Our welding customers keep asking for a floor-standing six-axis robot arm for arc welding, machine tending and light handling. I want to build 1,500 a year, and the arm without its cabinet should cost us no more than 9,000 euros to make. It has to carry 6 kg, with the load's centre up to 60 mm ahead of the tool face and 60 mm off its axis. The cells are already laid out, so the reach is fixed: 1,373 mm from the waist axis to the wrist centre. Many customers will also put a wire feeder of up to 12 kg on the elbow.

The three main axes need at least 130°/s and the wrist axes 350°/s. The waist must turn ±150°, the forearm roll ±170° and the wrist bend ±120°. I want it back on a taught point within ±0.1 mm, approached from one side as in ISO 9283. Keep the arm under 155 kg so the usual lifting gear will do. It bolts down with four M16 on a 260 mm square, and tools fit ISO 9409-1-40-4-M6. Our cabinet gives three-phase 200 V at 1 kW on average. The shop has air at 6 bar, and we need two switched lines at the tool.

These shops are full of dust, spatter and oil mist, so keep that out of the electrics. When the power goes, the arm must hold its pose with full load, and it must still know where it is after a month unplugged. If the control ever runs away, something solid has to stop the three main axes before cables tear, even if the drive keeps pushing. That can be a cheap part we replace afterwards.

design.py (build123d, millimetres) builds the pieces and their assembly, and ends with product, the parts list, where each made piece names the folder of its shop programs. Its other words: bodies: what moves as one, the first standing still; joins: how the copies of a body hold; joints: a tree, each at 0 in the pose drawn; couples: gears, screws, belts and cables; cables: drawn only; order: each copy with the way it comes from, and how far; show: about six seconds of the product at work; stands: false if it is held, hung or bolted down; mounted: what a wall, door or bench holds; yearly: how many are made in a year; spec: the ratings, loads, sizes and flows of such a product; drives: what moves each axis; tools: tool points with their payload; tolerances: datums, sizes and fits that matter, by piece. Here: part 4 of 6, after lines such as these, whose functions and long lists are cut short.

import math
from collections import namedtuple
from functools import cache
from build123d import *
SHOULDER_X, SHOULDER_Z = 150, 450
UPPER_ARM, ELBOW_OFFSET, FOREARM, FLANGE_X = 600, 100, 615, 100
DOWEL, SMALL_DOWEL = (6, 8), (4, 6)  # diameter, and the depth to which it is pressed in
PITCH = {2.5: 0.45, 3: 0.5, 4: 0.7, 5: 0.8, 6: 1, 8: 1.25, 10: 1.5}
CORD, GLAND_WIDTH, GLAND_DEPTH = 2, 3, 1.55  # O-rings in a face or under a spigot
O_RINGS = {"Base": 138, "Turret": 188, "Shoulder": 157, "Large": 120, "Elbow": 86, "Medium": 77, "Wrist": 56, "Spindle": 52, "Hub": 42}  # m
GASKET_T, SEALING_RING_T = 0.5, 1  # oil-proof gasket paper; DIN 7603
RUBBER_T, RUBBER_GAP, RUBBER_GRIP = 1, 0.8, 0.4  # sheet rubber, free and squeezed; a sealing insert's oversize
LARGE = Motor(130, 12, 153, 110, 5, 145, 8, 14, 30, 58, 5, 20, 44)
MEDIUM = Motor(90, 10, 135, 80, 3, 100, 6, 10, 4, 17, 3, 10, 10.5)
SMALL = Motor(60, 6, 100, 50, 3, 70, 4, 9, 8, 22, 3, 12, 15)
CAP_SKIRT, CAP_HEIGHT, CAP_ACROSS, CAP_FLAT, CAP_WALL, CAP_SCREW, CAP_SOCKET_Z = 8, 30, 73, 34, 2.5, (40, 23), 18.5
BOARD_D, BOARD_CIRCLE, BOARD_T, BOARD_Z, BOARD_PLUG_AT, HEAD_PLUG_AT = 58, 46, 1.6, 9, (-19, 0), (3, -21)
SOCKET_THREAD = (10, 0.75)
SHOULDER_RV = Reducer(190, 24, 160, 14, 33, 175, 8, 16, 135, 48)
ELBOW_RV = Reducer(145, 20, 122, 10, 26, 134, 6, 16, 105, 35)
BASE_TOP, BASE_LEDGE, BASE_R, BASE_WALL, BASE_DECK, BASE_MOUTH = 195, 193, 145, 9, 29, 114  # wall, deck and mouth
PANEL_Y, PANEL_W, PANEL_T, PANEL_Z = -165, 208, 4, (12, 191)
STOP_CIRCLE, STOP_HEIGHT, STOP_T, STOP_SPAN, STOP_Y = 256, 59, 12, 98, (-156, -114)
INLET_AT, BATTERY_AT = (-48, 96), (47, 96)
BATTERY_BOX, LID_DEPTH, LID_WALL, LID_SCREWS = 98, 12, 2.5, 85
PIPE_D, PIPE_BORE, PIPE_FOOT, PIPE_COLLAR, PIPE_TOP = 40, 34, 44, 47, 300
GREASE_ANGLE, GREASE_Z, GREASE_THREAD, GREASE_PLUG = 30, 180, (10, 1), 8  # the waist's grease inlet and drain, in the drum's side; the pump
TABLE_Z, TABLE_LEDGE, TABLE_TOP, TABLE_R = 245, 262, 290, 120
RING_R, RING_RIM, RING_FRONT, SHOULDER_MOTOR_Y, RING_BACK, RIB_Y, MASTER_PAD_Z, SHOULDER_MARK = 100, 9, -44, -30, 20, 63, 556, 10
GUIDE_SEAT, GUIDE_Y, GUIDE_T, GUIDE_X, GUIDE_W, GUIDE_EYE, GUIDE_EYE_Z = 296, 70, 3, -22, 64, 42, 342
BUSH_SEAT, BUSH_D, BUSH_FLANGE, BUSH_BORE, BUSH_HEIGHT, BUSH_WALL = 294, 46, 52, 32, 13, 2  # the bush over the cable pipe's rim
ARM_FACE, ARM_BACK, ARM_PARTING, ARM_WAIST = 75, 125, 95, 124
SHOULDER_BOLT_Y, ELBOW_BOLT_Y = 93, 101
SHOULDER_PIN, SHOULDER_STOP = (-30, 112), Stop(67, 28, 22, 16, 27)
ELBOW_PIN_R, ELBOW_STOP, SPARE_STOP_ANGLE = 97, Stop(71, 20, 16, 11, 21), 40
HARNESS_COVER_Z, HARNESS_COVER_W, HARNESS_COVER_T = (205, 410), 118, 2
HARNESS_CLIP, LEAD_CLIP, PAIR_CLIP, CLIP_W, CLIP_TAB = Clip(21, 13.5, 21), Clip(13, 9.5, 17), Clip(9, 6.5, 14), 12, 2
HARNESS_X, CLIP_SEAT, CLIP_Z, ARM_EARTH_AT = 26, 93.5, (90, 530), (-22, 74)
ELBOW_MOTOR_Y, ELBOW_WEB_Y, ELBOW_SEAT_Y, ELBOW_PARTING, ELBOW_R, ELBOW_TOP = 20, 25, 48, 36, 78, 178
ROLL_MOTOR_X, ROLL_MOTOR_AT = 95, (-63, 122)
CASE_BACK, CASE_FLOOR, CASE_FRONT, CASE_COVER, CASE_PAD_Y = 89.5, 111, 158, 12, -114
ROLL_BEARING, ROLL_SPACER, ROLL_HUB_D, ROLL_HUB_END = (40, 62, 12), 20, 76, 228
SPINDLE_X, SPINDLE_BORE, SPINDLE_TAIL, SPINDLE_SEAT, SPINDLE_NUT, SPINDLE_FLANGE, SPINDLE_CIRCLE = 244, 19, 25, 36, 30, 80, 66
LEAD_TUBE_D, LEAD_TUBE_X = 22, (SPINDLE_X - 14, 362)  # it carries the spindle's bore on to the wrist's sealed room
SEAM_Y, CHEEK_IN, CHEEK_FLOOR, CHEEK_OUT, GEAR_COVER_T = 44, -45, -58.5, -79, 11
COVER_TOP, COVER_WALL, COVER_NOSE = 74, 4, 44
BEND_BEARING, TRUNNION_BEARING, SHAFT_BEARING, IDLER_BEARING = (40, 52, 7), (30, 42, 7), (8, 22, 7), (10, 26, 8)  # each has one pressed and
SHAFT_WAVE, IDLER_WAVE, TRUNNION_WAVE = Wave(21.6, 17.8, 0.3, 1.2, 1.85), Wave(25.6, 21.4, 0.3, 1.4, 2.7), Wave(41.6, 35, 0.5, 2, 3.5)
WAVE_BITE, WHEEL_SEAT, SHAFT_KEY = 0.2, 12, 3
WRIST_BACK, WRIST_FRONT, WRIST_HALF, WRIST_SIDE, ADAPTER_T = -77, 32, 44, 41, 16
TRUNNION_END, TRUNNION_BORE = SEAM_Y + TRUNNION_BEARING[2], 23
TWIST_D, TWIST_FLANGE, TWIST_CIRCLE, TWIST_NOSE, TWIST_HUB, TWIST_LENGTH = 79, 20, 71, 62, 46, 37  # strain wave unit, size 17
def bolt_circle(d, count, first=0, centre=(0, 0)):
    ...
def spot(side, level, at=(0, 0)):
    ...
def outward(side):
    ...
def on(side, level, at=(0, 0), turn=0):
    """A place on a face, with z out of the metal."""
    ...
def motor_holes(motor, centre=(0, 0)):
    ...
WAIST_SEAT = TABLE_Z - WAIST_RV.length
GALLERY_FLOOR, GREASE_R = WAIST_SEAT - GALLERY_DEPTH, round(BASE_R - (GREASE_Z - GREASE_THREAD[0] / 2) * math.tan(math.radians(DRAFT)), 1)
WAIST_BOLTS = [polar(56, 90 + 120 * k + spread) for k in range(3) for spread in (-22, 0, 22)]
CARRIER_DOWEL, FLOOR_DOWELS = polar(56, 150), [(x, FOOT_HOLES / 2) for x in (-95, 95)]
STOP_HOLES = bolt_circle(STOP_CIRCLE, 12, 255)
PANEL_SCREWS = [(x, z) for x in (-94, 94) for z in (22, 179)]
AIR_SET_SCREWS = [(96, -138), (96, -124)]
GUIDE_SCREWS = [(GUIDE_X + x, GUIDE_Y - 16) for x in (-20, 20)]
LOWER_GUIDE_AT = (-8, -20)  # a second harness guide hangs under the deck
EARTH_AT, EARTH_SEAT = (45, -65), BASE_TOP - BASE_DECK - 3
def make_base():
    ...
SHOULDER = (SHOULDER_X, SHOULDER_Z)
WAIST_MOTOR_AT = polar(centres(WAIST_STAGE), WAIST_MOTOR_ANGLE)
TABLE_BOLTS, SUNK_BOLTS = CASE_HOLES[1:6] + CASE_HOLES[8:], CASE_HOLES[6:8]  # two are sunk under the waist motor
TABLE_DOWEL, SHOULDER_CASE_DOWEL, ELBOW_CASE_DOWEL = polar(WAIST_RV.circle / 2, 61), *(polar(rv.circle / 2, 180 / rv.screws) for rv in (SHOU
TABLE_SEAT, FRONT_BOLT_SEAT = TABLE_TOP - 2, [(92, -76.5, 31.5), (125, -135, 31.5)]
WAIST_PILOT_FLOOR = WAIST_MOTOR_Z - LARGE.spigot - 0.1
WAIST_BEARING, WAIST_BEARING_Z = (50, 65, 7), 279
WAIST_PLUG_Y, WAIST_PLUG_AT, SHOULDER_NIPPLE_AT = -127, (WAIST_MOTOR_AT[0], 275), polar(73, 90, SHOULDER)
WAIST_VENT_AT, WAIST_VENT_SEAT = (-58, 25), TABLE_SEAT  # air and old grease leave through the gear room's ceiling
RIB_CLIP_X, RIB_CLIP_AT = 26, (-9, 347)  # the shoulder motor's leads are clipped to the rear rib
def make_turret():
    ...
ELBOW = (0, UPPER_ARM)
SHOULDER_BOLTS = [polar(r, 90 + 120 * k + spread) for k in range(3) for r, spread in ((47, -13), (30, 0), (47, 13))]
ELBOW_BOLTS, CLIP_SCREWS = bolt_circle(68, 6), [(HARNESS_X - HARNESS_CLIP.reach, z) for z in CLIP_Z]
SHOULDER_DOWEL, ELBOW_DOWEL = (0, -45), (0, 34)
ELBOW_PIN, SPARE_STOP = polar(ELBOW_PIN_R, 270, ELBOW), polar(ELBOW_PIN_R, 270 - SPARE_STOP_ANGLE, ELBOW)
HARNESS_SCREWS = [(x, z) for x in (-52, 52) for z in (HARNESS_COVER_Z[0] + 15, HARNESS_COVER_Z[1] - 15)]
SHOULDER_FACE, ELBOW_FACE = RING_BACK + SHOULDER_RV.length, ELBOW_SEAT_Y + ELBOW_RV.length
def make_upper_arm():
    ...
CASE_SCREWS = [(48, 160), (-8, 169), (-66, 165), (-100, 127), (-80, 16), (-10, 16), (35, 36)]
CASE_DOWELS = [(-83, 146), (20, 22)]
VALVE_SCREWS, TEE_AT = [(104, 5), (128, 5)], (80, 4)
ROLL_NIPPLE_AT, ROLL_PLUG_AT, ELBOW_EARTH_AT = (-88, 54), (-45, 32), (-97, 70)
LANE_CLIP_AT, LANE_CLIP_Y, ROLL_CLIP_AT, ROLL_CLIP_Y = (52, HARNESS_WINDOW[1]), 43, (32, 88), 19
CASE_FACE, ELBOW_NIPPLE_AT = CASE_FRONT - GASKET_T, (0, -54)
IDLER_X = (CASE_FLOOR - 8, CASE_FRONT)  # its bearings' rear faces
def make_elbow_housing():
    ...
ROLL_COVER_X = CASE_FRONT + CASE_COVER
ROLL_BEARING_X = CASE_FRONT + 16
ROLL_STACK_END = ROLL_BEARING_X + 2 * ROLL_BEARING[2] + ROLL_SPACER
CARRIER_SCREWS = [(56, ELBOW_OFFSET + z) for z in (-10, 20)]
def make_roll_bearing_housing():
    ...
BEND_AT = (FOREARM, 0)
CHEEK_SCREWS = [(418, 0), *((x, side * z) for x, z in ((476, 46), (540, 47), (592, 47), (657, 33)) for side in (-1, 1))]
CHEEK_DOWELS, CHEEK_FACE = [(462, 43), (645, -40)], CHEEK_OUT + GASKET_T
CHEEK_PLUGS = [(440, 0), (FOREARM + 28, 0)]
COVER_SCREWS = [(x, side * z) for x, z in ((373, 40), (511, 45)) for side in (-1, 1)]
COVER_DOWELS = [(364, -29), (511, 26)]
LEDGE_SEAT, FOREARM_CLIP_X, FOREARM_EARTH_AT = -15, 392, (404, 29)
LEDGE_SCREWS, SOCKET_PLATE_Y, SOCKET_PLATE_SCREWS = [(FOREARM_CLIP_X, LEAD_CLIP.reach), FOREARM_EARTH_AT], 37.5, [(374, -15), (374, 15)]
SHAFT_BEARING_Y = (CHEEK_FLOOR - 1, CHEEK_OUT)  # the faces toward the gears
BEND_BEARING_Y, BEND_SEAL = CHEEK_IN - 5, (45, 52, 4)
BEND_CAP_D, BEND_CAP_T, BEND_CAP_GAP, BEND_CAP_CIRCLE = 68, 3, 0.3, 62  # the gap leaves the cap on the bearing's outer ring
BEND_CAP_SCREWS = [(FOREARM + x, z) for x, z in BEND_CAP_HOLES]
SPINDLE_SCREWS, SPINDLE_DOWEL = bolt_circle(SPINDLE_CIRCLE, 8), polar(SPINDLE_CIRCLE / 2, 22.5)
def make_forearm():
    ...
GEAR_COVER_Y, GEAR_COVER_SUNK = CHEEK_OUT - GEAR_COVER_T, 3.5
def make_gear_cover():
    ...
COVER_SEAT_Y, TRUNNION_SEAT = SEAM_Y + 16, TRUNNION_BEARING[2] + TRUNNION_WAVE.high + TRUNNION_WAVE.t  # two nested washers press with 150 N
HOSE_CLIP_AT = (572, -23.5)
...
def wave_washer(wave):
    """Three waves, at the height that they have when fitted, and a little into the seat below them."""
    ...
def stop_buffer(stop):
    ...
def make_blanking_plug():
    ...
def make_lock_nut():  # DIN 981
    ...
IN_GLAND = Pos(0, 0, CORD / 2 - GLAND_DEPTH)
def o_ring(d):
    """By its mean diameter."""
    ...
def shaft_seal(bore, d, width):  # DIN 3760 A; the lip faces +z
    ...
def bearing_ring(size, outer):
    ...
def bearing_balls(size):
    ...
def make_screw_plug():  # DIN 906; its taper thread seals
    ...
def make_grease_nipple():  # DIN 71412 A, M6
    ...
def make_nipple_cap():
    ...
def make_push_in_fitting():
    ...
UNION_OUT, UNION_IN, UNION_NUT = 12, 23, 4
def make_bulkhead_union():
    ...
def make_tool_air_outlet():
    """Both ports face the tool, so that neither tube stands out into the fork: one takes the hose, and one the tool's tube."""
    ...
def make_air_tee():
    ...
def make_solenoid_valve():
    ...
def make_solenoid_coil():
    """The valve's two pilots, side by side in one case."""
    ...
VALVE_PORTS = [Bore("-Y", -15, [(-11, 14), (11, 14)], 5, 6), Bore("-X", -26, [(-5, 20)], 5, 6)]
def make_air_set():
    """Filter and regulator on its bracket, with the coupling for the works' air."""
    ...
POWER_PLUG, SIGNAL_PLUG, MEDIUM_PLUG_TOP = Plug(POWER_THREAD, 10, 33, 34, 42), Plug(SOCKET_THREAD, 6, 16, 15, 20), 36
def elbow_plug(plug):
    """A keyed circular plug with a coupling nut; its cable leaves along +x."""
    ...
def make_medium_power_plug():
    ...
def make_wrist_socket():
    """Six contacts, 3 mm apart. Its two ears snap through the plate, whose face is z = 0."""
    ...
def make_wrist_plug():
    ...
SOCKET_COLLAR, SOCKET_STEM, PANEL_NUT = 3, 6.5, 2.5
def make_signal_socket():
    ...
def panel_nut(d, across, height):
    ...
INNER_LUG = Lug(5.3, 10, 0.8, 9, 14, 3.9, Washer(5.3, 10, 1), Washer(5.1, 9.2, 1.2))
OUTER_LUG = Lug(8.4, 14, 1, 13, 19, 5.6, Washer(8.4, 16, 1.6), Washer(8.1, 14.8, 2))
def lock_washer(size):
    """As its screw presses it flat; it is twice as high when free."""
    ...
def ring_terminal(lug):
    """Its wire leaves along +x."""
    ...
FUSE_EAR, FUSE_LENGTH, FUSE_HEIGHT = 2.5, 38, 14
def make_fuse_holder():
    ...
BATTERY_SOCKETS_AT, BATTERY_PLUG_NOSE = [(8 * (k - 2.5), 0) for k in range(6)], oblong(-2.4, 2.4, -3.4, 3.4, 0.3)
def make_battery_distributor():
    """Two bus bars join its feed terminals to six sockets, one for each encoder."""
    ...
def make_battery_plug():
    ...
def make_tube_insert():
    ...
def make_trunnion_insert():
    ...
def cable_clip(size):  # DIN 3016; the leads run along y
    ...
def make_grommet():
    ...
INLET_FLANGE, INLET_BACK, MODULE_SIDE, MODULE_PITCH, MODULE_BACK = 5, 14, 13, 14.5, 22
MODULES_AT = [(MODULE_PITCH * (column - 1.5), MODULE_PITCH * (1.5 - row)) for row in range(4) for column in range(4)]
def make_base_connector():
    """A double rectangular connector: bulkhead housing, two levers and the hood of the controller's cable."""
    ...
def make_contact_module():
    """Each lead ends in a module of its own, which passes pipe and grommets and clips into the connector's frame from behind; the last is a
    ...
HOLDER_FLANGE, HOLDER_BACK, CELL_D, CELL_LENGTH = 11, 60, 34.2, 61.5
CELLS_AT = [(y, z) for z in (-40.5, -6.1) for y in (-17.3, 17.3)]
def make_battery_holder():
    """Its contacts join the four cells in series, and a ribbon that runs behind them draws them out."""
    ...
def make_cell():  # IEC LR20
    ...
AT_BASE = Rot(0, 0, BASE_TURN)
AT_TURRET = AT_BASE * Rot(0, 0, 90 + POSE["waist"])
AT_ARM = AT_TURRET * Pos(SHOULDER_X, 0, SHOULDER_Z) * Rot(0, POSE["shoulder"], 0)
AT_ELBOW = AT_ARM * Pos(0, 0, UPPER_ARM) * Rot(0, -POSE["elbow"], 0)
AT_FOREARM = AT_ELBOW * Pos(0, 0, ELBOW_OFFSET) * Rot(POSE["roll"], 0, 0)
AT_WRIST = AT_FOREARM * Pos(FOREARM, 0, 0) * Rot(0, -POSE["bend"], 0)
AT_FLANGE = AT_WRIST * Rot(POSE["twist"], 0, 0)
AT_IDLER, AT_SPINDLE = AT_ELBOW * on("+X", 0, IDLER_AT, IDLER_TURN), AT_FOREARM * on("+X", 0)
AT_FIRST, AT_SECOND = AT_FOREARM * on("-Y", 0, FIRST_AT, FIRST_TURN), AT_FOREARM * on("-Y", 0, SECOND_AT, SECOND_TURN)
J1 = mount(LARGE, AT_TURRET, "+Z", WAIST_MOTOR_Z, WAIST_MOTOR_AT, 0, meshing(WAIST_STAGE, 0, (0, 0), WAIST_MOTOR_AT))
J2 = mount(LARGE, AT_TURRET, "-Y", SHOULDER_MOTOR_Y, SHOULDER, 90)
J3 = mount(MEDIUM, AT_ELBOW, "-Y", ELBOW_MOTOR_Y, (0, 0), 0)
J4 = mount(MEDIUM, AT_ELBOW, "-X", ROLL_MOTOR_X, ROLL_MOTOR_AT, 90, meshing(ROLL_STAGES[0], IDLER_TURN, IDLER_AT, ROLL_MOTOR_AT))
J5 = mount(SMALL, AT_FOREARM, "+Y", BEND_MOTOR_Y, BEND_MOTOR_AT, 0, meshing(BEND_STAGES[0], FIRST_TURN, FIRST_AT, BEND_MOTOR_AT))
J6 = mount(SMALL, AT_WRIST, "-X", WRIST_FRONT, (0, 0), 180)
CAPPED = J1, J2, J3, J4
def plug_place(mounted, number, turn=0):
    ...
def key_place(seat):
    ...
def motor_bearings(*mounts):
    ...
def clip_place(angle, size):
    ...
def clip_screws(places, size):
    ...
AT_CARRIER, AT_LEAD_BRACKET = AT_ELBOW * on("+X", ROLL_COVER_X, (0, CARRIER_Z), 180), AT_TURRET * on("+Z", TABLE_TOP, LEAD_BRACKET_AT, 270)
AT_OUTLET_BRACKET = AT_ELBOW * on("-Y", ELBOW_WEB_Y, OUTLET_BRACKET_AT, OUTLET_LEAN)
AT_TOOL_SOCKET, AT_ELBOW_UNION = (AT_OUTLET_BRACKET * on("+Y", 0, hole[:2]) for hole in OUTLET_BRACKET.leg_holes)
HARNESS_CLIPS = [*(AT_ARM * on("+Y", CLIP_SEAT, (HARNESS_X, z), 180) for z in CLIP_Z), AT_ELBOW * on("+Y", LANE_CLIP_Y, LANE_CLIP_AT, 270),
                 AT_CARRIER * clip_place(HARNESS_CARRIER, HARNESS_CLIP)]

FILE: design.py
LEAD_CLIPS = [AT_ELBOW * on("-Y", ROLL_CLIP_Y, ROLL_CLIP_AT, 270), AT_FOREARM * on("+Y", LEDGE_SEAT, (FOREARM_CLIP_X, 0), 90), AT_FOREARM * on("+Y", COVER_TOP, HOSE_CLIP_AT, 270),
              AT_LEAD_BRACKET * clip_place(LEAD_BRACKET, LEAD_CLIP)]
AT_RIB_CLIP, AT_COVER_CLIP = AT_TURRET * on("-X", RIB_CLIP_X, RIB_CLIP_AT), AT_FOREARM * on("+Y", COVER_CLIP_Y - CLIP_TAB, (COVER_CLIP_X, 0), 90)
CLIP_SCREW_SEATS = [*clip_screws(HARNESS_CLIPS[:3], HARNESS_CLIP), *clip_screws([*LEAD_CLIPS[:3], AT_RIB_CLIP], LEAD_CLIP), AT_COVER_CLIP * on("-Z", 0, (PAIR_CLIP.reach, 0))]
SOCKETS = [*(j.cap * on("-X", CAP_SOCKET_X, (0, CAP_SOCKET_Z)) for j in CAPPED), AT_TOOL_SOCKET]
SIGNAL_PLUGS = [*(at * Pos(0, 0, SOCKET_COLLAR) for at in SOCKETS), plug_place(J1, 1), plug_place(J2, 1)]  # encoders of J1 to J4, tool signals, brakes of J1 and J2
POWER_PLUGS = [plug_place(J1, 0, 270), plug_place(J2, 0)]
MEDIUM_PLUGS = [j.case * Pos(MEDIUM_SOCKET_X, 0, MEDIUM_SOCKET.z) for j in (J3, J4)]
WRIST_PLUGS = [AT_FOREARM * on("+Y", SOCKET_PLATE_Y + SOCKET_PLATE_T, at, 270) for at in WRIST_SOCKETS_AT]
AT_INLET = AT_BASE * on("-Y", PANEL_FACE, INLET_AT)
MODULES = [AT_INLET * Pos(*at) for at in MODULES_AT]
AT_VALVE = AT_ELBOW * Pos(*VALVE_AT, VALVE_TOP)
FITTINGS = [AT_VALVE * on(port.side, port.level, at) for port in VALVE_PORTS for at in port.at]
AIR_OUTLETS = [AT_WRIST * on(*seat) for seat in TOOL_AIR_SEATS]
AT_UNION, AT_FUSE = AT_BASE * on("-Y", PANEL_FACE, AIR_INLET_AT, 30), AT_BASE * on("+Y", PANEL_Y, FUSE_AT)
AT_DISTRIBUTOR = AT_BASE * on("+Y", PANEL_Y, DISTRIBUTOR_AT)
BATTERY_PLUGS = [AT_DISTRIBUTOR * Pos(*at) for at in BATTERY_SOCKETS_AT]
EARTH_LUGS = [AT_BASE * on("-Z", EARTH_SEAT, EARTH_AT, 225), AT_ARM * on("+Y", CLIP_SEAT, ARM_EARTH_AT, 345), AT_ELBOW * on("-X", ROLL_MOTOR_X, ELBOW_EARTH_AT),
              AT_FOREARM * on("+Y", LEDGE_SEAT, FOREARM_EARTH_AT, 180)]  # each lies on a face that is masked from the paint
AT_OUTER_LUG = AT_BASE * on("-Y", LUG_SEAT, PANEL_SCREWS[-1], LUG_TURN)
NIPPLES = [AT_TURRET * on("-Y", SHOULDER_MOTOR_Y, SHOULDER_NIPPLE_AT), AT_ELBOW * on("-X", ROLL_MOTOR_X - 2, ROLL_NIPPLE_AT),
           AT_ELBOW * on("-Y", ELBOW_WEB_Y, ELBOW_NIPPLE_AT)]
AT_WAIST_INLET = AT_BASE * Rot(0, 0, GREASE_ANGLE) * on("+X", GREASE_R, (0, GREASE_Z))
OUTLETS = [AT_TURRET * on("-Y", WAIST_PLUG_Y, WAIST_PLUG_AT), AT_ARM * on("+Y", SHOULDER_BOLT_Y), AT_ARM * on("+Y", ELBOW_BOLT_Y, ELBOW),
           AT_ELBOW * on("+X", ROLL_COVER_X - 1, ROLL_PLUG_AT), AT_TURRET * on("+Z", WAIST_VENT_SEAT, WAIST_VENT_AT)]
WRIST_PORTS = [*(AT_FOREARM * on("-Y", GEAR_COVER_Y + 1, at) for at in CHEEK_PLUGS), *(AT_WRIST * on(*port) for port in TWIST_PORTS)]
HUB_GLANDS = [AT_TURRET * on("+Z", WAIST_PILOT_FLOOR, WAIST_MOTOR_AT), AT_ARM * on("-Y", SHOULDER_FACE), AT_ARM * on("-Y", ELBOW_FACE, ELBOW)]
AT_HOLDER = AT_BASE * on("-Y", PANEL_FACE, BATTERY_AT)
ROLL_BEARINGS = [AT_SPINDLE * Pos(0, 0, x) for x in (ROLL_BEARING_X, ROLL_STACK_END - ROLL_BEARING[2])]
IDLER_BEARINGS = [AT_IDLER * Pos(0, 0, x) for x in IDLER_X]
INNER_BEARINGS, SHAFT_BEARINGS = ([at * Pos(0, 0, z) for at in (AT_FIRST, AT_SECOND)] for z in (-SHAFT_BEARING_Y[0] - IDLER_BEARING[2], -SHAFT_BEARING_Y[1]))
AT_SHOULDER_STOP, AT_ELBOW_STOP = AT_ARM * on("-Y", SHOULDER_STOP.seat, SHOULDER_PIN), AT_ARM * on("-Y", ELBOW_STOP.seat, ELBOW_PIN)
CLOCKING_DOWELS = [axis * on(side, level, (u, v), math.degrees(math.atan2(v, u))) for axis, side, level, (u, v) in (
    (AT_BASE, "+Z", WAIST_SEAT, CARRIER_DOWEL), (AT_TURRET, "-Z", TABLE_Z, TABLE_DOWEL), (AT_TURRET * Pos(SHOULDER_X, 0, SHOULDER_Z), "+Y", RING_BACK, SHOULDER_CASE_DOWEL),
    (AT_ARM, "-Y", SHOULDER_FACE, SHOULDER_DOWEL), (AT_ARM * Pos(0, 0, UPPER_ARM), "-Y", ELBOW_FACE, ELBOW_DOWEL), (AT_ELBOW, "+Y", ELBOW_SEAT_Y, ELBOW_CASE_DOWEL),
    (AT_FOREARM, "-X", SPINDLE_X, SPINDLE_DOWEL))]
SMALL_DOWELS = [*(AT_FOREARM * on("-Y", CHEEK_OUT, at) for at in CHEEK_DOWELS), *(AT_FOREARM * on("+Y", SEAM_Y, at) for at in COVER_DOWELS),
                *(AT_WRIST * on("+X", WRIST_FRONT, at) for at in ADAPTER_DOWELS), AT_WRIST * on("-Y", BEND_BEARING_Y, BEND_DOWEL), AT_WRIST * on("+X", TWIST_X, TWIST_DOWEL),
                AT_FLANGE * on("+X", TOOL_SEAT, TOOL_DOWEL)]
AT_WAIST_BEARING, AT_BEND_BEARING, AT_TRUNNION = AT_TURRET * Pos(0, 0, WAIST_BEARING_Z), AT_WRIST * on("-Y", BEND_BEARING_Y), AT_WRIST * on("+Y", SEAM_Y)
GUIDES = [AT_TURRET, AT_BASE * Pos(*LOWER_GUIDE_AT, BASE_TOP - BASE_DECK + GUIDE_SEAT) * Rot(180, 0, 0)]
WASHER_T, THICK_WASHER_T = 1.2, 3
SQUEEZED = Pos(0, 0, (RUBBER_GAP - RUBBER_T) / 2)


def at_each(places, piece):
    return [place * piece for place in places]


def screwed(link, side, level, places, d, length):
    return at_each([link * on(side, level, at) for at in places], cap_screw(d, length))


if __name__ == "__main__":
    assembly = Compound(children=[
        AT_BASE * make_base(),  # Base-1
        AT_BASE * make_cable_pipe(),  # Cable pipe-1
        AT_BASE * make_connector_plate(),  # Connector plate-1
        *screwed(AT_BASE, "-Y", PANEL_FACE, PANEL_SCREWS[:-1], 8, 16),  # Plate screw
        AT_OUTER_LUG * ring_terminal(OUTER_LUG),  # Outer earth lug-1
        AT_OUTER_LUG * Pos(0, 0, OUTER_LUG.t) * ring(*OUTER_LUG.washer),  # Outer earth washer-1
        AT_OUTER_LUG * Pos(0, 0, OUTER_LUG.t + OUTER_LUG.washer.t) * lock_washer(OUTER_LUG.lock),  # Outer lock washer-1
        AT_OUTER_LUG * Pos(0, 0, OUTER_LUG.t + OUTER_LUG.washer.t + OUTER_LUG.lock.t) * cap_screw(8, 20),  # Long plate screw-1
        *at_each(EARTH_LUGS, ring_terminal(INNER_LUG)),  # Earth lug
        *at_each([at * Pos(0, 0, INNER_LUG.t) for at in EARTH_LUGS], ring(*INNER_LUG.washer)),  # Earth washer
        *at_each([at * Pos(0, 0, INNER_LUG.t + INNER_LUG.washer.t) for at in EARTH_LUGS], lock_washer(INNER_LUG.lock)),  # Lock washer
        *at_each([at * Pos(0, 0, INNER_LUG.t + INNER_LUG.washer.t + INNER_LUG.lock.t) for at in EARTH_LUGS], cap_screw(5, 10)),  # Earth screw
        *at_each([AT_UNION, AT_ELBOW_UNION], make_bulkhead_union()),  # Bulkhead union
        *at_each([AT_UNION * on("-Z", -PANEL_T), AT_ELBOW_UNION * on("-Z", -OUTLET_BRACKET.t)], panel_nut(UNION_THREAD[0], 17, UNION_NUT)),  # Union nut
        AT_FUSE * make_fuse_holder(),  # Battery fuse-1
        AT_FUSE * Pos(0, 0, FUSE_EAR) * cap_screw(3, 6),  # Fuse screw-1
        AT_DISTRIBUTOR * make_battery_distributor(),  # Battery distributor-1
        *screwed(AT_DISTRIBUTOR, "+Z", FUSE_EAR, DISTRIBUTOR_EARS, 3, 6),  # Distributor screw
        *at_each(BATTERY_PLUGS, make_battery_plug()),  # Battery plug
        AT_INLET * make_base_connector(),  # Base connector-1
        *at_each(MODULES, make_contact_module()),  # Contact module
        *screwed(AT_BASE, "-Y", PANEL_FACE - INLET_FLANGE, INLET_SCREWS, 4, 10),  # Connector screw
        AT_HOLDER * make_battery_holder(),  # Battery holder-1
        *screwed(AT_BASE, "-Y", PANEL_FACE - HOLDER_FLANGE, HOLDER_SCREWS, 4, 16),  # Holder screw
        *at_each([AT_HOLDER * on("+X", -CELL_LENGTH / 2, at) if k % 3 else AT_HOLDER * on("-X", CELL_LENGTH / 2, at) for k, at in enumerate(CELLS_AT)], make_cell()),  # Cell
        AT_HOLDER * Pos(0, 0, HOLDER_FLANGE) * make_battery_lid(),  # Battery lid-1
        *screwed(AT_HOLDER, "+Z", HOLDER_FLANGE + LID_DEPTH, LID_HOLES, 4, 20),  # Lid screw
        AT_BASE * make_air_set(),  # Air regulator-1
        *screwed(AT_BASE, "+Z", BASE_LEDGE + 3, AIR_SET_SCREWS, 5, 10),  # Regulator screw
        AT_BASE * Pos(0, 0, BASE_TOP) * make_waist_stop(),  # Waist stop-1
        *screwed(AT_BASE, "+Z", BASE_TOP + STOP_T, STOP_HOLES[:2], 10, 25),  # Waist stop screw
        AT_BASE * Pos(0, 0, WAIST_SEAT) * IN_GLAND * o_ring(O_RINGS["Base"]),  # Base O-ring-1
        AT_BASE * make_waist_reducer_carrier(),  # Waist reducer carrier-1
        *screwed(AT_BASE, "+Z", TABLE_Z + 3 - CARRIER_SUNK, WAIST_BOLTS, 10, 60),  # Carrier screw
        AT_TURRET * make_waist_reducer_case(),  # Waist reducer case-1
        AT_TURRET * make_waist_reducer_sun(),  # Waist reducer centre gear-1
        AT_TURRET * make_waist_wheel(),  # Waist gear wheel-1
        *screwed(AT_TURRET, "+Z", WAIST_TEETH.end - 4.5, SUN_SCREWS, 4, 12),  # Waist gear screw
        AT_TURRET * make_turret(),  # Turret-1
        AT_WAIST_BEARING * bearing_ring(WAIST_BEARING, True),  # Waist gear bearing outer ring-1
        AT_WAIST_BEARING * bearing_ring(WAIST_BEARING, False),  # Waist gear bearing inner ring-1
        AT_WAIST_BEARING * bearing_balls(WAIST_BEARING),  # Waist gear bearing balls-1
        AT_TURRET * on("-Z", BUSH_SEAT) * shaft_seal(PIPE_D, 62, 7),  # Pipe seal-1
        AT_TURRET * Pos(0, 0, BUSH_SEAT) * make_pipe_bush(),  # Pipe bush-1
        AT_TURRET * on("-Z", TABLE_Z) * IN_GLAND * o_ring(O_RINGS["Turret"]),  # Turret O-ring-1
        *screwed(AT_TURRET, "+Z", TABLE_SEAT, TABLE_BOLTS + SUNK_BOLTS, 10, 60),  # Turret screw
        *at_each(GUIDES, make_harness_guide()),  # Harness guide
        *at_each([at * on("+Y", GUIDE_Y, (GUIDE_X, GUIDE_EYE_Z)) for at in GUIDES], make_grommet()),  # Grommet
        *[screw for at in GUIDES for screw in screwed(at, "+Z", GUIDE_SEAT + GUIDE_T, GUIDE_SCREWS, 5, 10)],  # Guide screw
        AT_LEAD_BRACKET * make_lead_bracket(),  # Lead bracket-1
        AT_OUTLET_BRACKET * make_outlet_bracket(),  # Outlet bracket-1
        *at_each([at * Pos(x, y, angle.t) for at, angle in ((AT_LEAD_BRACKET, LEAD_BRACKET), (AT_OUTLET_BRACKET, OUTLET_BRACKET)) for x, y, _ in angle.foot_holes], cap_screw(5, 12)),  # Bracket screw
        AT_CARRIER * make_harness_carrier(),  # Harness carrier-1
        *screwed(AT_ELBOW, "+X", ROLL_COVER_X + CARRIER_T, CARRIER_SCREWS, 4, 10),  # Harness carrier screw
        *at_each(CLOCKING_DOWELS, make_clocking_dowel()),  # Clocking dowel
        *at_each([at * IN_GLAND for at in (J1.case, J2.case, AT_ARM * on("-Y", SHOULDER_FACE), AT_ELBOW * on("+Y", ELBOW_SEAT_Y - ELBOW_RV.spigot))], o_ring(O_RINGS["Large"])),  # Large O-ring
        *at_each([at * IN_GLAND for at in HUB_GLANDS], o_ring(O_RINGS["Hub"])),  # Hub O-ring
        AT_TURRET * on("+Y", RING_BACK - SHOULDER_RV.spigot, SHOULDER) * IN_GLAND * o_ring(O_RINGS["Shoulder"]),  # Shoulder O-ring-1
        *at_each([j.case * Pos(0, 0, -MEDIUM.spigot) * IN_GLAND for j in (J3, J4)], o_ring(O_RINGS["Medium"])),  # Medium O-ring
        J5.case * Pos(0, 0, -GASKET_T) * make_motor_gasket(),  # Motor gasket-1
        *at_each([J1.case, J2.case], motor_housing(LARGE)),  # Large motor housing
        *at_each([J1.case, J2.case], motor_stator(LARGE)),  # Large motor stator
        *at_each([J1.rotor, J2.rotor], motor_rotor(LARGE)),  # Large motor rotor
        *at_each([J1.case, J2.case], motor_brake(LARGE)),  # Large motor brake
        *at_each(motor_bearings(J1, J2), motor_bearing(LARGE)),  # Large motor bearing
        *at_each([J1.encoder, J2.encoder], motor_encoder(LARGE)),  # Large motor encoder
        *at_each([J1.encoder, J2.encoder], make_code_disc()),  # Large motor code disc
        *at_each([j.rotor * key_place(motor_key_seat(LARGE)) for j in (J1, J2)], parallel_key(LARGE.key, LARGE.key_length)),  # Large key
        *[screw for j in (J1, J2) for screw in screwed(j.case, "+Z", LARGE.flange, motor_holes(LARGE), 8, 25)],  # Large flange screw
        *at_each([J3.case, J4.case], motor_housing(MEDIUM)),  # Medium motor housing
        *at_each([J3.case, J4.case], motor_stator(MEDIUM)),  # Medium motor stator
        *at_each([J3.rotor, J4.rotor], motor_rotor(MEDIUM)),  # Medium motor rotor
        *at_each([J3.case, J4.case], motor_brake(MEDIUM)),  # Medium motor brake
        *at_each(motor_bearings(J3, J4), motor_bearing(MEDIUM)),  # Medium motor bearing
        *at_each([J3.encoder, J4.encoder], motor_encoder(MEDIUM)),  # Medium motor encoder
        *at_each([J3.encoder, J4.encoder], make_code_disc()),  # Medium motor code disc
        *at_each([j.rotor * key_place(motor_key_seat(MEDIUM)) for j in (J3, J4)], parallel_key(MEDIUM.key, MEDIUM.key_length)),  # Medium key
        *[screw for j in (J3, J4) for screw in screwed(j.case, "+Z", MEDIUM.flange, motor_holes(MEDIUM), 6, 20)],  # Medium flange screw
        *at_each([J5.case, J6.case], motor_housing(SMALL)),  # Small motor housing
        *at_each([J5.case, J6.case], motor_stator(SMALL)),  # Small motor stator
        *at_each([J5.rotor, J6.rotor], motor_rotor(SMALL)),  # Small motor rotor
        *at_each([J5.case, J6.case], motor_brake(SMALL)),  # Small motor brake
        *at_each(motor_bearings(J5, J6), motor_bearing(SMALL)),  # Small motor bearing
        *at_each([J5.encoder, J6.encoder], motor_encoder(SMALL)),  # Small motor encoder
        *at_each([J5.encoder, J6.encoder], make_code_disc()),  # Small motor code disc
        *at_each([j.rotor * key_place(motor_key_seat(SMALL)) for j in (J5, J6)], parallel_key(SMALL.key, SMALL.key_length)),  # Small key
        *[screw for j in (J5, J6) for screw in screwed(j.case, "+Z", SMALL.flange, motor_holes(SMALL), 4, 12)],  # Small flange screw
        *at_each([j.case * Pos(0, 0, LARGE.length) * SQUEEZED for j in (J1, J2)], make_end_cover_gasket()),  # End cover gasket
        *at_each([j.case * Pos(0, 0, LARGE.length + RUBBER_GAP) for j in (J1, J2)], make_motor_end_cover()),  # End cover
        *[screw for j in (J1, J2) for screw in screwed(j.encoder, "+Z", 0, END_COVER_SCREWS, 3, 16)],  # End cover screw
        *at_each([j.encoder * Pos(0, 0, BOARD_Z) for j in CAPPED], make_encoder_board()),  # Encoder board
        *[screw for j in CAPPED for screw in screwed(j.encoder, "+Z", BOARD_Z + BOARD_T, BOARD_HOLES, 2.5, 6)],  # Board screw
        *at_each([j.encoder * SQUEEZED for j in CAPPED], make_encoder_cap_gasket()),  # Encoder cap gasket
        *at_each([j.cap for j in CAPPED], make_encoder_cap()),  # Encoder cap
        *[screw for j in (J1, J2) for screw in screwed(j.cap, "+Z", CAP_SKIRT, CAP_SCREWS, 3, 25)],  # Long cap screw
        *[screw for j in (J3, J4) for screw in screwed(j.cap, "+Z", CAP_SKIRT, CAP_SCREWS, 3, 16)],  # Short cap screw
        *at_each(SOCKETS, make_signal_socket()),  # Signal socket
        *at_each([*(j.cap * on("+X", CAP_NUT_X + 0.01, (0, CAP_SOCKET_Z)) for j in CAPPED), AT_TOOL_SOCKET * on("-Z", -OUTLET_BRACKET.t)], panel_nut(SOCKET_THREAD[0], 13, PANEL_NUT)),  # Socket nut
        *at_each(SIGNAL_PLUGS, elbow_plug(SIGNAL_PLUG)),  # Angled plug
        *at_each(POWER_PLUGS, elbow_plug(POWER_PLUG)),  # Power plug
        *at_each(MEDIUM_PLUGS, make_medium_power_plug()),  # Medium power plug
        AT_FOREARM * make_socket_plate(),  # Socket plate-1
        *screwed(AT_FOREARM, "+Y", SOCKET_PLATE_Y + SOCKET_PLATE_T, SOCKET_PLATE_SCREWS, 4, 8),  # Socket plate screw
        *at_each(WRIST_PLUGS, make_wrist_socket()),  # Wrist socket
        *at_each(WRIST_PLUGS, make_wrist_plug()),  # Wrist plug
        J1.shaft * make_waist_pinion(),  # Waist pinion-1
        J1.shaft * Pos(0, 0, WAIST_PINION.teeth.end) * ring(6.4, 17, THICK_WASHER_T),  # Waist pinion washer-1
        J1.shaft * Pos(0, 0, WAIST_PINION.teeth.end + THICK_WASHER_T) * cap_screw(5, 12),  # Waist pinion screw-1
        J2.shaft * reducer_input_gear(SHOULDER_RV, LARGE),  # Shoulder reducer input gear-1
        J2.shaft * Pos(0, 0, INPUT_END[SHOULDER_RV]) * cap_screw(5, 40),  # Shoulder input screw-1
        AT_TURRET * on("+Y", RING_BACK, SHOULDER) * reducer_case(SHOULDER_RV),  # Shoulder reducer case-1
        *screwed(AT_TURRET, "+Y", RING_BACK + SHOULDER_RV.flange, bolt_circle(SHOULDER_RV.circle, SHOULDER_RV.screws, 0, SHOULDER), 8, 40),  # Shoulder case screw
        AT_ARM * on("+Y", RING_BACK) * reducer_output(SHOULDER_RV, LARGE),  # Shoulder reducer output-1
        AT_ARM * make_upper_arm(),  # Upper arm-1
        *screwed(AT_ARM, "+Y", SHOULDER_BOLT_Y, SHOULDER_BOLTS, 10, 40),  # Shoulder hub screw
        AT_SHOULDER_STOP * make_shoulder_stop_pin(),  # Shoulder stop-1
        AT_SHOULDER_STOP * stop_buffer(SHOULDER_STOP),  # Shoulder stop buffer-1
        AT_ELBOW_STOP * make_elbow_stop_pin(),  # Elbow stop-1
        AT_ELBOW_STOP * stop_buffer(ELBOW_STOP),  # Elbow stop buffer-1
        *screwed(AT_ARM, "+Y", ARM_BACK, [SHOULDER_PIN], 6, 20),  # Shoulder stop screw-1
        *screwed(AT_ARM, "+Y", ARM_BACK, [ELBOW_PIN], 6, 20),  # Elbow stop screw-1
        AT_ARM * on("-Y", ELBOW_STOP.seat, SPARE_STOP) * make_blanking_plug(),  # Blanking plug-1
        *at_each(HARNESS_CLIPS, cable_clip(HARNESS_CLIP)),  # Harness clip

        *at_each([*LEAD_CLIPS, AT_RIB_CLIP], cable_clip(LEAD_CLIP)),  # Lead clip
        AT_COVER_CLIP * cable_clip(PAIR_CLIP),  # Small lead clip-1
        *at_each(CLIP_SCREW_SEATS, cap_screw(5, 10)),  # Clip screw
        *at_each(clip_screws(HARNESS_CLIPS[3:], HARNESS_CLIP) + clip_screws(LEAD_CLIPS[3:], LEAD_CLIP), cap_screw(5, 8)),  # Short clip screw
        AT_ARM * make_harness_cover(),  # Harness cover-1
        *screwed(AT_ARM, "+Y", ARM_BACK + HARNESS_COVER_T, HARNESS_SCREWS, 5, 10),  # Harness cover screw
        AT_ARM * on("-Y", ELBOW_FACE, ELBOW) * IN_GLAND * o_ring(O_RINGS["Elbow"]),  # Elbow O-ring-1
        AT_ARM * on("+Y", ELBOW_SEAT_Y, ELBOW) * reducer_output(ELBOW_RV, MEDIUM),  # Elbow reducer output-1
        *screwed(AT_ARM * Pos(0, 0, UPPER_ARM), "+Y", ELBOW_BOLT_Y, ELBOW_BOLTS, 10, 30),  # Elbow hub screw
        AT_ELBOW * on("+Y", ELBOW_SEAT_Y) * reducer_case(ELBOW_RV),  # Elbow reducer case-1
        *screwed(AT_ELBOW, "+Y", ELBOW_SEAT_Y + ELBOW_RV.flange, bolt_circle(ELBOW_RV.circle, ELBOW_RV.screws), 6, 30),  # Elbow case screw
        J3.shaft * reducer_input_gear(ELBOW_RV, MEDIUM),  # Elbow reducer input gear-1
        J3.shaft * Pos(0, 0, INPUT_END[ELBOW_RV]) * cap_screw(4, 40),  # Elbow input screw-1
        AT_ELBOW * make_elbow_housing(),  # Elbow housing-1
        J4.shaft * make_roll_pinion(),  # Roll pinion-1
        J4.shaft * on("-X", 0.01 - MEDIUM.shaft / 2 - 5, (0, MEDIUM.key_at)) * make_set_screw(),  # Set screw-1
        AT_IDLER * make_idler_shaft(),  # Roll idler shaft-1
        AT_IDLER * make_idler_wheel(),  # Roll idler gear-1
        *at_each([at * key_place(shaft.key_seat) for at, shaft in ((AT_IDLER, IDLER_SHAFT), (AT_FIRST, FIRST_SHAFT), (AT_SECOND, SECOND_SHAFT))], parallel_key(SHAFT_KEY, SHAFT_KEY_LENGTH)),  # Shaft key
        *at_each(IDLER_BEARINGS + INNER_BEARINGS, bearing_ring(IDLER_BEARING, True)),  # Idler bearing outer ring
        *at_each(IDLER_BEARINGS + INNER_BEARINGS, bearing_ring(IDLER_BEARING, False)),  # Idler bearing inner ring
        *at_each(IDLER_BEARINGS + INNER_BEARINGS, bearing_balls(IDLER_BEARING)),  # Idler bearing balls
        IDLER_BEARINGS[0] * Pos(0, 0, -IDLER_WAVE.high) * wave_washer(IDLER_WAVE),  # Idler wave washer-1
        AT_SPINDLE * Pos(0, 0, CASE_FLOOR - 9) * shaft_seal(SPINDLE_TAIL, 40, 7),  # Spindle rear seal-1
        AT_ELBOW * on("+X", CASE_FACE) * make_gear_case_gasket(),  # Gear case gasket-1
        AT_ELBOW * make_roll_bearing_housing(),  # Roll bearing housing-1
        *at_each([AT_ELBOW * on("+X", CASE_FRONT - 9, at) for at in CASE_DOWELS], dowel(6, 16)),  # Case dowel
        *screwed(AT_ELBOW, "+X", ROLL_COVER_X - 4, CASE_SCREWS, 6, 20),  # Gear case screw
        *at_each(ROLL_BEARINGS, bearing_ring(ROLL_BEARING, True)),  # Roll bearing outer ring
        *at_each(ROLL_BEARINGS, bearing_ring(ROLL_BEARING, False)),  # Roll bearing inner ring
        *at_each(ROLL_BEARINGS, bearing_balls(ROLL_BEARING)),  # Roll bearing balls
        ROLL_BEARINGS[0] * Pos(0, 0, ROLL_BEARING[2]) * make_inner_spacer(),  # Inner spacer-1
        AT_FOREARM * on("-X", ROLL_HUB_END - 0.5) * shaft_seal(*SPINDLE_SEAL),  # Spindle front seal-1
        AT_SPINDLE * make_roll_spindle(),  # Roll spindle-1
        AT_SPINDLE * Pos(0, 0, SPINDLE_X) * IN_GLAND * o_ring(O_RINGS["Spindle"]),  # Spindle O-ring-1
        AT_SPINDLE * Pos(0, 0, LEAD_TUBE_X[0]) * make_lead_tube(),  # Lead tube-1
        AT_FOREARM * on("+X", LEAD_TUBE_X[1], turn=90) * make_tube_insert(),  # Tube sealing insert-1
        AT_SPINDLE * key_place(ROLL_SPINDLE.key_seat) * parallel_key(*SPINDLE_KEY),  # Spindle key-1
        AT_SPINDLE * make_roll_wheel(),  # Roll gear wheel-1
        AT_FOREARM * on("-X", ROLL_TEETH.start) * make_lock_nut(),  # Lock nut-1
        *screwed(AT_FOREARM, "-X", SPINDLE_X - SPINDLE_FLANGE_T, SPINDLE_SCREWS, 6, 20),  # Spindle screw
        AT_ELBOW * make_valve_plate(),  # Valve plate-1
        *screwed(AT_ELBOW, "+Z", VALVE_TOP, VALVE_SCREWS, 6, 14),  # Valve plate screw
        AT_VALVE * make_solenoid_valve(),  # Solenoid valve-1
        AT_VALVE * make_solenoid_coil(),  # Solenoid coil-1
        *screwed(AT_ELBOW, "+Z", VALVE_TOP + 31, VALVE_FIXINGS, 4, 35),  # Valve screw
        AT_ELBOW * on("+Z", ELBOW_TOP, TEE_AT) * make_air_tee(),  # Air tee-1
        *at_each(FITTINGS, make_push_in_fitting()),  # Push-in fitting
        *at_each(AIR_OUTLETS, make_tool_air_outlet()),  # Tool air outlet
        AT_FOREARM * make_forearm(),  # Forearm-1
        J5.shaft * make_bend_pinion(),  # Bend pinion-1
        J5.shaft * Pos(0, 0, BEND_PINION.teeth.end) * ring(3.2, 14, WASHER_T),  # Bend pinion washer-1
        *at_each([J5.shaft * Pos(0, 0, BEND_PINION.teeth.end + WASHER_T), J6.shaft * Pos(0, 0, WAVE_END)], cap_screw(3, 10)),  # Small shaft screw
        AT_FIRST * make_first_shaft(),  # First pinion shaft-1
        AT_FIRST * make_first_wheel(),  # First bend gear-1
        AT_SECOND * make_second_shaft(),  # Second pinion shaft-1
        AT_SECOND * make_second_wheel(),  # Second bend gear-1
        *at_each(SHAFT_BEARINGS, bearing_ring(SHAFT_BEARING, True)),  # Shaft bearing outer ring
        *at_each(SHAFT_BEARINGS, bearing_ring(SHAFT_BEARING, False)),  # Shaft bearing inner ring
        *at_each(SHAFT_BEARINGS, bearing_balls(SHAFT_BEARING)),  # Shaft bearing balls
        *at_each([at * on("-Z", SHAFT_BEARING[2] + SHAFT_WAVE.high) for at in SHAFT_BEARINGS], wave_washer(SHAFT_WAVE)),  # Shaft wave washer
        AT_WRIST * on("-Y", 0) * make_bend_wheel(),  # Bend output gear-1
        *screwed(AT_WRIST, "-Y", BEND_GEAR_SUNK - BEND_TEETH.end, BEND_GEAR_SCREWS, 5, 25),  # Bend gear screw
        AT_BEND_BEARING * bearing_ring(BEND_BEARING, True),  # Bend bearing outer ring-1
        AT_BEND_BEARING * bearing_ring(BEND_BEARING, False),  # Bend bearing inner ring-1
        AT_BEND_BEARING * bearing_balls(BEND_BEARING),  # Bend bearing balls-1
        AT_FOREARM * on("-Y", 0, BEND_AT) * make_bend_bearing_cap(),  # Bend bearing cap-1
        *screwed(AT_FOREARM, "+Y", BEND_BEARING_Y + BEND_CAP_T, BEND_CAP_SCREWS, 3, 8),  # Bend cap screw
        AT_FOREARM * on("-Y", -BEND_SEAL_Z, BEND_AT) * shaft_seal(*BEND_SEAL),  # Bend seal-1
        AT_WRIST * on("-Y", 0) * make_seal_track(),  # Seal track-1
        *at_each([AT_FOREARM * on("-Y", SEAM_Y + TRUNNION_SEAT - k * TRUNNION_WAVE.t, BEND_AT) for k in (0, 1)], wave_washer(TRUNNION_WAVE)),  # Trunnion wave washer
        AT_TRUNNION * bearing_ring(TRUNNION_BEARING, True),  # Trunnion bearing outer ring-1
        AT_TRUNNION * bearing_ring(TRUNNION_BEARING, False),  # Trunnion bearing inner ring-1
        AT_TRUNNION * bearing_balls(TRUNNION_BEARING),  # Trunnion bearing balls-1
        AT_FOREARM * on("-Y", CHEEK_FACE) * make_gear_cover_gasket(),  # Gear cover gasket-1
        AT_FOREARM * make_gear_cover(),  # Gear cover-1
        *screwed(AT_FOREARM, "-Y", GEAR_COVER_Y + GEAR_COVER_SUNK, CHEEK_SCREWS, 4, 16),  # Gear cover screw
        *at_each(WRIST_PORTS, ring(6.2, 10, SEALING_RING_T)),  # Small sealing ring
        *at_each([at * Pos(0, 0, SEALING_RING_T) for at in WRIST_PORTS[:2]], button_screw(6, 8)),  # Cheek grease screw
        *at_each([at * Pos(0, 0, SEALING_RING_T) for at in WRIST_PORTS[2:]], button_screw(6, 8)),  # Twist grease screw
        AT_FOREARM * on("-Y", SEAM_Y) * make_cable_cover_gasket(),  # Cable cover gasket-1
        AT_FOREARM * make_cable_cover(),  # Cable cover-1
        *screwed(AT_FOREARM, "+Y", COVER_SEAT_Y, COVER_SCREWS, 5, 25),  # Cable cover screw
        *at_each([at * Pos(0, 0, -SMALL_DOWEL[1]) for at in SMALL_DOWELS], dowel(SMALL_DOWEL[0], 10)),  # Dowel
        AT_WRIST * make_wrist_body(),  # Wrist body-1
        AT_WRIST * on("+Y", TRUNNION_END, turn=90) * make_trunnion_insert(),  # Trunnion sealing insert-1
        AT_WRIST * on("+X", WRIST_FACE) * make_wrist_gasket(),  # Wrist gasket-1
        AT_WRIST * make_wrist_adapter(),  # Wrist adapter-1
        *screwed(AT_WRIST, "+X", TWIST_X - ADAPTER_SUNK, ADAPTER_SCREWS, 5, 20),  # Adapter screw
        *at_each([at * IN_GLAND for at in (AT_WRIST * on("+X", TWIST_X), J6.case)], o_ring(O_RINGS["Wrist"])),  # Wrist O-ring
        AT_WRIST * on("+X", TWIST_X) * make_twist_reducer_case(),  # Twist reducer case-1
        *screwed(AT_WRIST, "+X", TWIST_X + TWIST_FLANGE, TWIST_SCREWS, 4, 30),  # Twist case screw
        J6.shaft * make_twist_wave_generator(),  # Wave generator-1
        AT_FLANGE * on("+X", TWIST_X) * make_twist_reducer_flexspline(),  # Flexspline-1
        AT_FLANGE * on("+X", 0) * make_tool_flange(),  # Tool flange-1
        *screwed(AT_FLANGE, "+X", FLANGE_X - TOOL_SUNK, TOOL_SCREWS, 4, 16),  # Tool flange screw
        *at_each(NIPPLES, make_grease_nipple()),  # Grease nipple
        AT_WAIST_INLET * make_screw_plug(),  # Waist grease plug-1
        *at_each(NIPPLES, make_nipple_cap()),  # Nipple cap
        *at_each(OUTLETS, ring(8.2, 11.5, SEALING_RING_T)),  # Sealing ring
        *at_each([at * Pos(0, 0, SEALING_RING_T) for at in OUTLETS], cap_screw(8, 10)),  # Grease screw
    ])


# ---------------------------------------------------------------- The product
# The aluminium castings are heat-treated to T6 before they are machined
CAST_IRON, CAST_ALUMINIUM, PLATE_ALUMINIUM, CAP_PLASTIC, LID_PLASTIC = "cast iron", "aluminium A356", "aluminium 6061-T6", "PBT-GF30", "ABS"
GEAR_STEEL, ALLOY_STEEL, CARBON_STEEL, PLATE_STEEL, SHEET_STEEL = "case-hardening steel 16MnCr5", "alloy steel 42CrMo4", "steel C45", "structural steel S355", "steel DC01"
NITRIDING_STEEL = "nitriding steel 31CrMoV9"  # the bar comes hardened and tempered
GASKET_PAPER = "card"  # oil-proof gasket paper
GASKET_RUBBER, BUSH_PLASTIC = "rubber NBR", "PA6"
YELLOW, RED = "#e8c010 paint", "#c41e3a plastic"
MADE = {
    (CAST_IRON, YELLOW): ["Base"],
    (CAST_ALUMINIUM, YELLOW): ["Turret", "Upper arm", "Elbow housing", "Roll bearing housing", "Forearm", "Gear cover", "Cable cover", "Wrist body"],
    (PLATE_ALUMINIUM, YELLOW): ["Wrist adapter"],
    (SHEET_STEEL, YELLOW): ["Harness cover"],
    (SHEET_STEEL, "zinc steel"): ["Socket plate"],
    (PLATE_STEEL, YELLOW): ["Connector plate", "Waist stop", "Harness guide", "Harness carrier", "Outlet bracket", "Lead bracket"],
    (GASKET_PAPER, "dark grey card"): ["Gear case gasket", "Gear cover gasket", "Motor gasket", "Cable cover gasket", "Wrist gasket"],
    (GASKET_RUBBER, "black rubber"): ["Encoder cap gasket", "End cover gasket"],
    (PLATE_ALUMINIUM, "aluminium"): ["Lead tube"],
    (BUSH_PLASTIC, "black plastic"): ["Pipe bush"],
    (PLATE_STEEL, "black paint"): ["Valve plate"],
    (GEAR_STEEL, "ground steel"): ["Waist pinion", "Waist gear wheel", "Seal track"],
    (NITRIDING_STEEL, "ground steel"): ["Roll pinion", "Roll idler shaft", "Roll idler gear", "Roll gear wheel", "Bend pinion", "First pinion shaft",
                                        "First bend gear", "Second pinion shaft", "Second bend gear", "Bend output gear"],
    (ALLOY_STEEL, "blackened steel"): ["Roll spindle", "Tool flange", "Shoulder stop", "Elbow stop"],
    (CARBON_STEEL, "blackened steel"): ["Cable pipe", "Inner spacer", "Bend bearing cap"],
    (CAP_PLASTIC, RED): ["Encoder cap", "End cover"],
    (LID_PLASTIC, "black plastic"): ["Battery lid"],
    ("FR4", "green plastic"): ["Encoder board"],
}
SCREWS = {  # class 12.9; all go in with thread locker, but for grease screws, those that clamp plastics, and those on earth lugs, which have lock washers
    "M2.5x6": ["Board screw"], "M3x6": ["Fuse screw", "Distributor screw"], "M3x8": ["Bend cap screw"], "M3x10": ["Small shaft screw"], "M3x16": ["End cover screw", "Short cap screw"],
    "M3x25": ["Long cap screw"], "M4x8": ["Socket plate screw"], "M4x10": ["Connector screw", "Harness carrier screw"], "M4x12": ["Waist gear screw", "Small flange screw"],
    "M4x16": ["Holder screw", "Gear cover screw", "Tool flange screw"], "M4x20": ["Lid screw"],
    "M4x30": ["Twist case screw"], "M4x35": ["Valve screw"], "M4x40": ["Elbow input screw"], "M5x8": ["Short clip screw"],
    "M5x10": ["Earth screw", "Regulator screw", "Guide screw", "Clip screw", "Harness cover screw"], "M5x12": ["Waist pinion screw", "Bracket screw"], "M5x20": ["Adapter screw"],
    "M5x25": ["Bend gear screw", "Cable cover screw"], "M5x40": ["Shoulder input screw"], "M6x14": ["Valve plate screw"],
    "M6x20": ["Medium flange screw", "Gear case screw", "Spindle screw", "Shoulder stop screw", "Elbow stop screw"], "M6x30": ["Elbow case screw"],
    "M8x10": ["Grease screw"], "M8x16": ["Plate screw"], "M8x20": ["Long plate screw"], "M8x25": ["Large flange screw"], "M8x40": ["Shoulder case screw"],
    "M10x25": ["Waist stop screw"], "M10x30": ["Elbow hub screw"], "M10x40": ["Shoulder hub screw"], "M10x60": ["Carrier screw", "Turret screw"],
}


def thread(size, start, end, male=False):
    return {"male": male, "d": size[0], "pitch": size[1], "from": list(start), "to": list(end)}


def tapped(*holes):
    return [thread((h.d, PITCH[h.d]), spot(h.side, h.level, at), spot(h.side, h.level, at) - outward(h.side) * h.depth) for h in holes for at in h.at]


def axial(size, start, end, male=False):
    return [thread(size, (0, 0, start), (0, 0, end), male)]


def bought(name, material, finish, grams, threads=()):
    return {"bought": name, "material": material, "finish": finish, "grams": grams, **({"threads": threads} if threads else {})}


def motor_pieces(size, motor, name, grams):
    sockets = {LARGE: [thread(s.thread, (-motor.side / 2 - s.boss, 0, s.z), (-motor.side / 2 - s.boss - s.length, 0, s.z), True) for s in LARGE_SOCKETS],
               MEDIUM: [thread(MEDIUM_THREAD, *((MEDIUM_SOCKET_X, 0, MEDIUM_SOCKET.z + z) for z in (0, MEDIUM_SOCKET.length)), True)], SMALL: []}[motor]
    parts = {"housing": ("aluminium", "black paint", 0.285, sockets + tapped(*motor_threads(motor))), "stator": ("electrical steel and copper", "copper", 0.335),
             "rotor": ("steel", "bright steel", 0.2, tapped(shaft_thread(motor))), "brake": ("steel", "grey steel", 0.16), "bearing": ("bearing steel", "ground steel", 0.008),
             "encoder": ("aluminium", "aluminium", 22 / grams, [] if motor is SMALL else tapped(BOARD_POSTS)), "code disc": ("glass", "clear", 2 / grams)}
    return {f"{size} motor {part}": bought(name, material, finish, round(share * grams), *threads) for part, (material, finish, share, *threads) in parts.items()}


def bearing_pieces(place, name, grams):
    return {f"{place} bearing {part}": bought(name, "bearing steel", "ground steel", round(share * grams)) for part,
        share in (("outer ring", 0.47), ("inner ring", 0.4), ("balls", 0.13))}


WAIST_UNIT = "cycloidal reducer RV-50C, hollow, with its two main bearings, 32.54 to 1, 490 N m, tilting moment 1764 N m"
SHOULDER_UNIT = "cycloidal reducer RV-40E, with its two main bearings, 153 to 1, 412 N m, tilting moment 1666 N m"
ELBOW_UNIT = "cycloidal reducer RV-20E, with its two main bearings, 161 to 1, 167 N m, tilting moment 882 N m"
TWIST_UNIT = "strain wave reducer, unit 17 with crossed roller bearing, 50 to 1, 16 N m"
BASE_CONNECTOR = "heavy-duty modular connector, 16 keyed contact modules, 250 V 20 A, with frame, hood and earth contact"
WRIST_CONNECTOR = "latching wire-to-wire connector, keyed, panel socket and plug, 6 crimp contacts at 3 mm, 250 V 5 A"
BATTERY_DISTRIBUTOR = "two-pole distribution block, feed terminals and six keyed latching sockets with their plugs, 30 V 2 A"
VALVE_UNIT = "double 3/2 pneumatic solenoid valve, one side normally open and one closed, both pilots at one end, 24 V 2 x 1 W, M5 ports"
pieces = {
    **{name: {"folder": name.lower().replace(" ", "_"), "material": material, "finish": finish} for (material, finish), names in MADE.items() for name in names},
    **{name: {"bought": f"ISO4762 {size}", "finish": "blackened steel"} for size, names in SCREWS.items() for name in names},
    **motor_pieces("Large", LARGE, "AC servo motor 130 frame, 200 V, 1400 W, 4 N m, 4000 rpm, with brake 8 N m and absolute encoder", 10000),
    **motor_pieces("Medium", MEDIUM, "AC servo motor 90 frame, 200 V, 500 W, 1 N m, 5000 rpm, with brake 2 N m and absolute encoder", 3900),
    **motor_pieces("Small", SMALL, "AC servo motor 60 frame, 200 V, 200 W, 0.65 N m, 5000 rpm, with brake 0.65 N m and absolute encoder", 1300),
    "Waist reducer case": bought(WAIST_UNIT, "alloy steel", YELLOW, 7200, tapped(CASE_THREADS)),
    "Waist reducer carrier": bought(WAIST_UNIT, "alloy steel", "grey steel", 6900),
    "Waist reducer centre gear": bought(WAIST_UNIT, "alloy steel", "bright steel", 500, tapped(SUN_THREADS)),
    "Shoulder reducer case": bought(SHOULDER_UNIT, "alloy steel", "blackened steel", 3000),
    "Shoulder reducer output": bought(SHOULDER_UNIT, "alloy steel", "grey steel", 6100, tapped(OUTPUT_THREADS[SHOULDER_RV])),
    "Shoulder reducer input gear": bought(SHOULDER_UNIT, "alloy steel", "bright steel", 200),
    "Elbow reducer case": bought(ELBOW_UNIT, "alloy steel", "blackened steel", 1400),
    "Elbow reducer output": bought(ELBOW_UNIT, "alloy steel", "grey steel", 3200, tapped(OUTPUT_THREADS[ELBOW_RV])),
    "Elbow reducer input gear": bought(ELBOW_UNIT, "alloy steel", "bright steel", 70),
    "Twist reducer case": bought(TWIST_UNIT, "alloy steel", "blackened steel", 420),
    "Flexspline": bought(TWIST_UNIT, "alloy steel", "bright steel", 200, tapped(TWIST_THREADS)),
    "Wave generator": bought(TWIST_UNIT, "alloy steel", "bright steel", 60),
    **bearing_pieces("Waist gear", "thin section bearing 50 x 65 x 7, radial, 6.1 kN", 52),
    **bearing_pieces("Roll", "angular contact ball bearing 7908, 40 x 62 x 12, static 11.7 kN", 110),
    **bearing_pieces("Bend", "thin section bearing 40 x 52 x 7, radial, 3.4 kN", 32),
    **bearing_pieces("Trunnion", "thin section bearing 30 x 42 x 7, radial, sealed, 2.9 kN", 26),
    **bearing_pieces("Idler", "deep groove ball bearing 6000, 10 x 26 x 8, static 1.96 kN", 19),
    **bearing_pieces("Shaft", "deep groove ball bearing 608, 8 x 22 x 7, static 1.37 kN", 12),
    **{name: bought(f"rotary shaft seal {size}, type A, nbr", "rubber", "black rubber", grams) for name, size, grams in
       (("Pipe seal", "40 x 62 x 7", 26), ("Spindle rear seal", "25 x 40 x 7", 12), ("Spindle front seal", "45 x 62 x 8", 24), ("Bend seal", "45 x 52 x 4", 5))},
    **{f"{place} O-ring": {"bought": f"ORING {d - CORD}x{CORD}"} for place, d in O_RINGS.items()},
    **{f"{place} key": bought(f"parallel key DIN 6885 A {size}", "steel C45", "bright steel", grams) for place, size, grams in
       (("Large", "5 x 5 x 20", 3.7), ("Medium", "3 x 3 x 10", 0.7), ("Small", "3 x 3 x 12", 0.8), ("Shaft", "3 x 3 x 6", 0.4), ("Spindle", "10 x 8 x 28", 16))},
    "Waist pinion washer": bought("hardened washer DIN 6340, 6.4 x 17 x 3", "steel", "blackened steel", 4.6),
    "Bend pinion washer": bought("mudguard washer 3.2 x 14", "steel", "zinc steel", 1.4),
    "Set screw": {"bought": "ISO4026 M4x5"},
    "Blanking plug": bought("push-in blanking plug for a 16 hole", "LDPE", "black plastic", 1.5),
    "Shoulder stop buffer": bought("polyurethane sleeve 16 x 28 x 25, 95 Shore A", "TPU", "black rubber", 12.4),
    "Elbow stop buffer": bought("polyurethane sleeve 11 x 20 x 19, 95 Shore A", "TPU", "black rubber", 5),
    **{f"{place} wave washer": {**bought(f"wave spring washer for a bearing, {wave.d} x {wave.bore} x {wave.t}, {newtons} N at {wave.high} high, free height {wave.free}",
        "spring steel", "blackened steel", grams), "flexible": True} for place, wave, newtons, grams in
       (("Shaft", SHAFT_WAVE, 30, 0.3), ("Idler", IDLER_WAVE, 40, 0.4), ("Trunnion", TRUNNION_WAVE, 75, 1.6))},
    **{f"{place} grease screw": {"bought": "ISO7380 M6x8", "finish": "blackened steel"} for place in ("Cheek", "Twist")},
    "Sealing ring": bought("flat sealing ring DIN 7603 8 x 11.5 x 1, copper, for M8", "copper, annealed", "copper", 0.45),
    "Small sealing ring": bought("flat sealing ring DIN 7603 6 x 10 x 1, copper, for M6", "copper, annealed", "copper", 0.4),
    "Earth lug": bought("bare ring cable lug DIN 46234, M5, 2.5 mm2", "copper, tinned", "tin", 0.85),
    "Outer earth lug": bought("bare ring cable lug DIN 46234, M8, 6 mm2", "copper, tinned", "tin", 2.4),
    "Earth washer": {"bought": "ISO7089 M5"},
    "Outer earth washer": {"bought": "ISO7089 M8", "finish": "blackened steel"},
    "Lock washer": bought("spring lock washer M5, DIN 127 B, 5.1 x 9.2 x 1.2", "spring steel", "zinc steel", 0.4),
    "Outer lock washer": bought("spring lock washer M8, DIN 127 B, 8.1 x 14.8 x 2", "spring steel", "blackened steel", 1.6),
    "Battery distributor": bought(BATTERY_DISTRIBUTOR, "PA6", "grey plastic", 11),
    "Battery plug": bought(BATTERY_DISTRIBUTOR, "PA6", "white plastic", 0.6),
    "Battery fuse": bought("chassis fuse holder with cover and fuse 5 x 20, 0.5 A", "PA6", "black plastic", 5),
    "Harness clip": bought("rubber-lined cable clamp DIN 3016, 21 x 12, for M5", "steel", "zinc steel", 12),
    "Lead clip": bought("rubber-lined cable clamp DIN 3016, 13 x 12, for M5", "steel", "zinc steel", 8),
    "Small lead clip": bought("rubber-lined cable clamp DIN 3016, 9 x 12, for M5", "steel", "zinc steel", 6),
    "Tube sealing insert": bought("slit multi-hole cable sealing insert for a 19 bore, 2 x 5, 2 x 4 and 1 x 3", "rubber NBR", "black rubber", 2.2),
    "Trunnion sealing insert": bought("slit multi-hole cable sealing insert for a 23 bore, 1 x 5 and 1 x 4", "rubber NBR", "black rubber", 3.8),
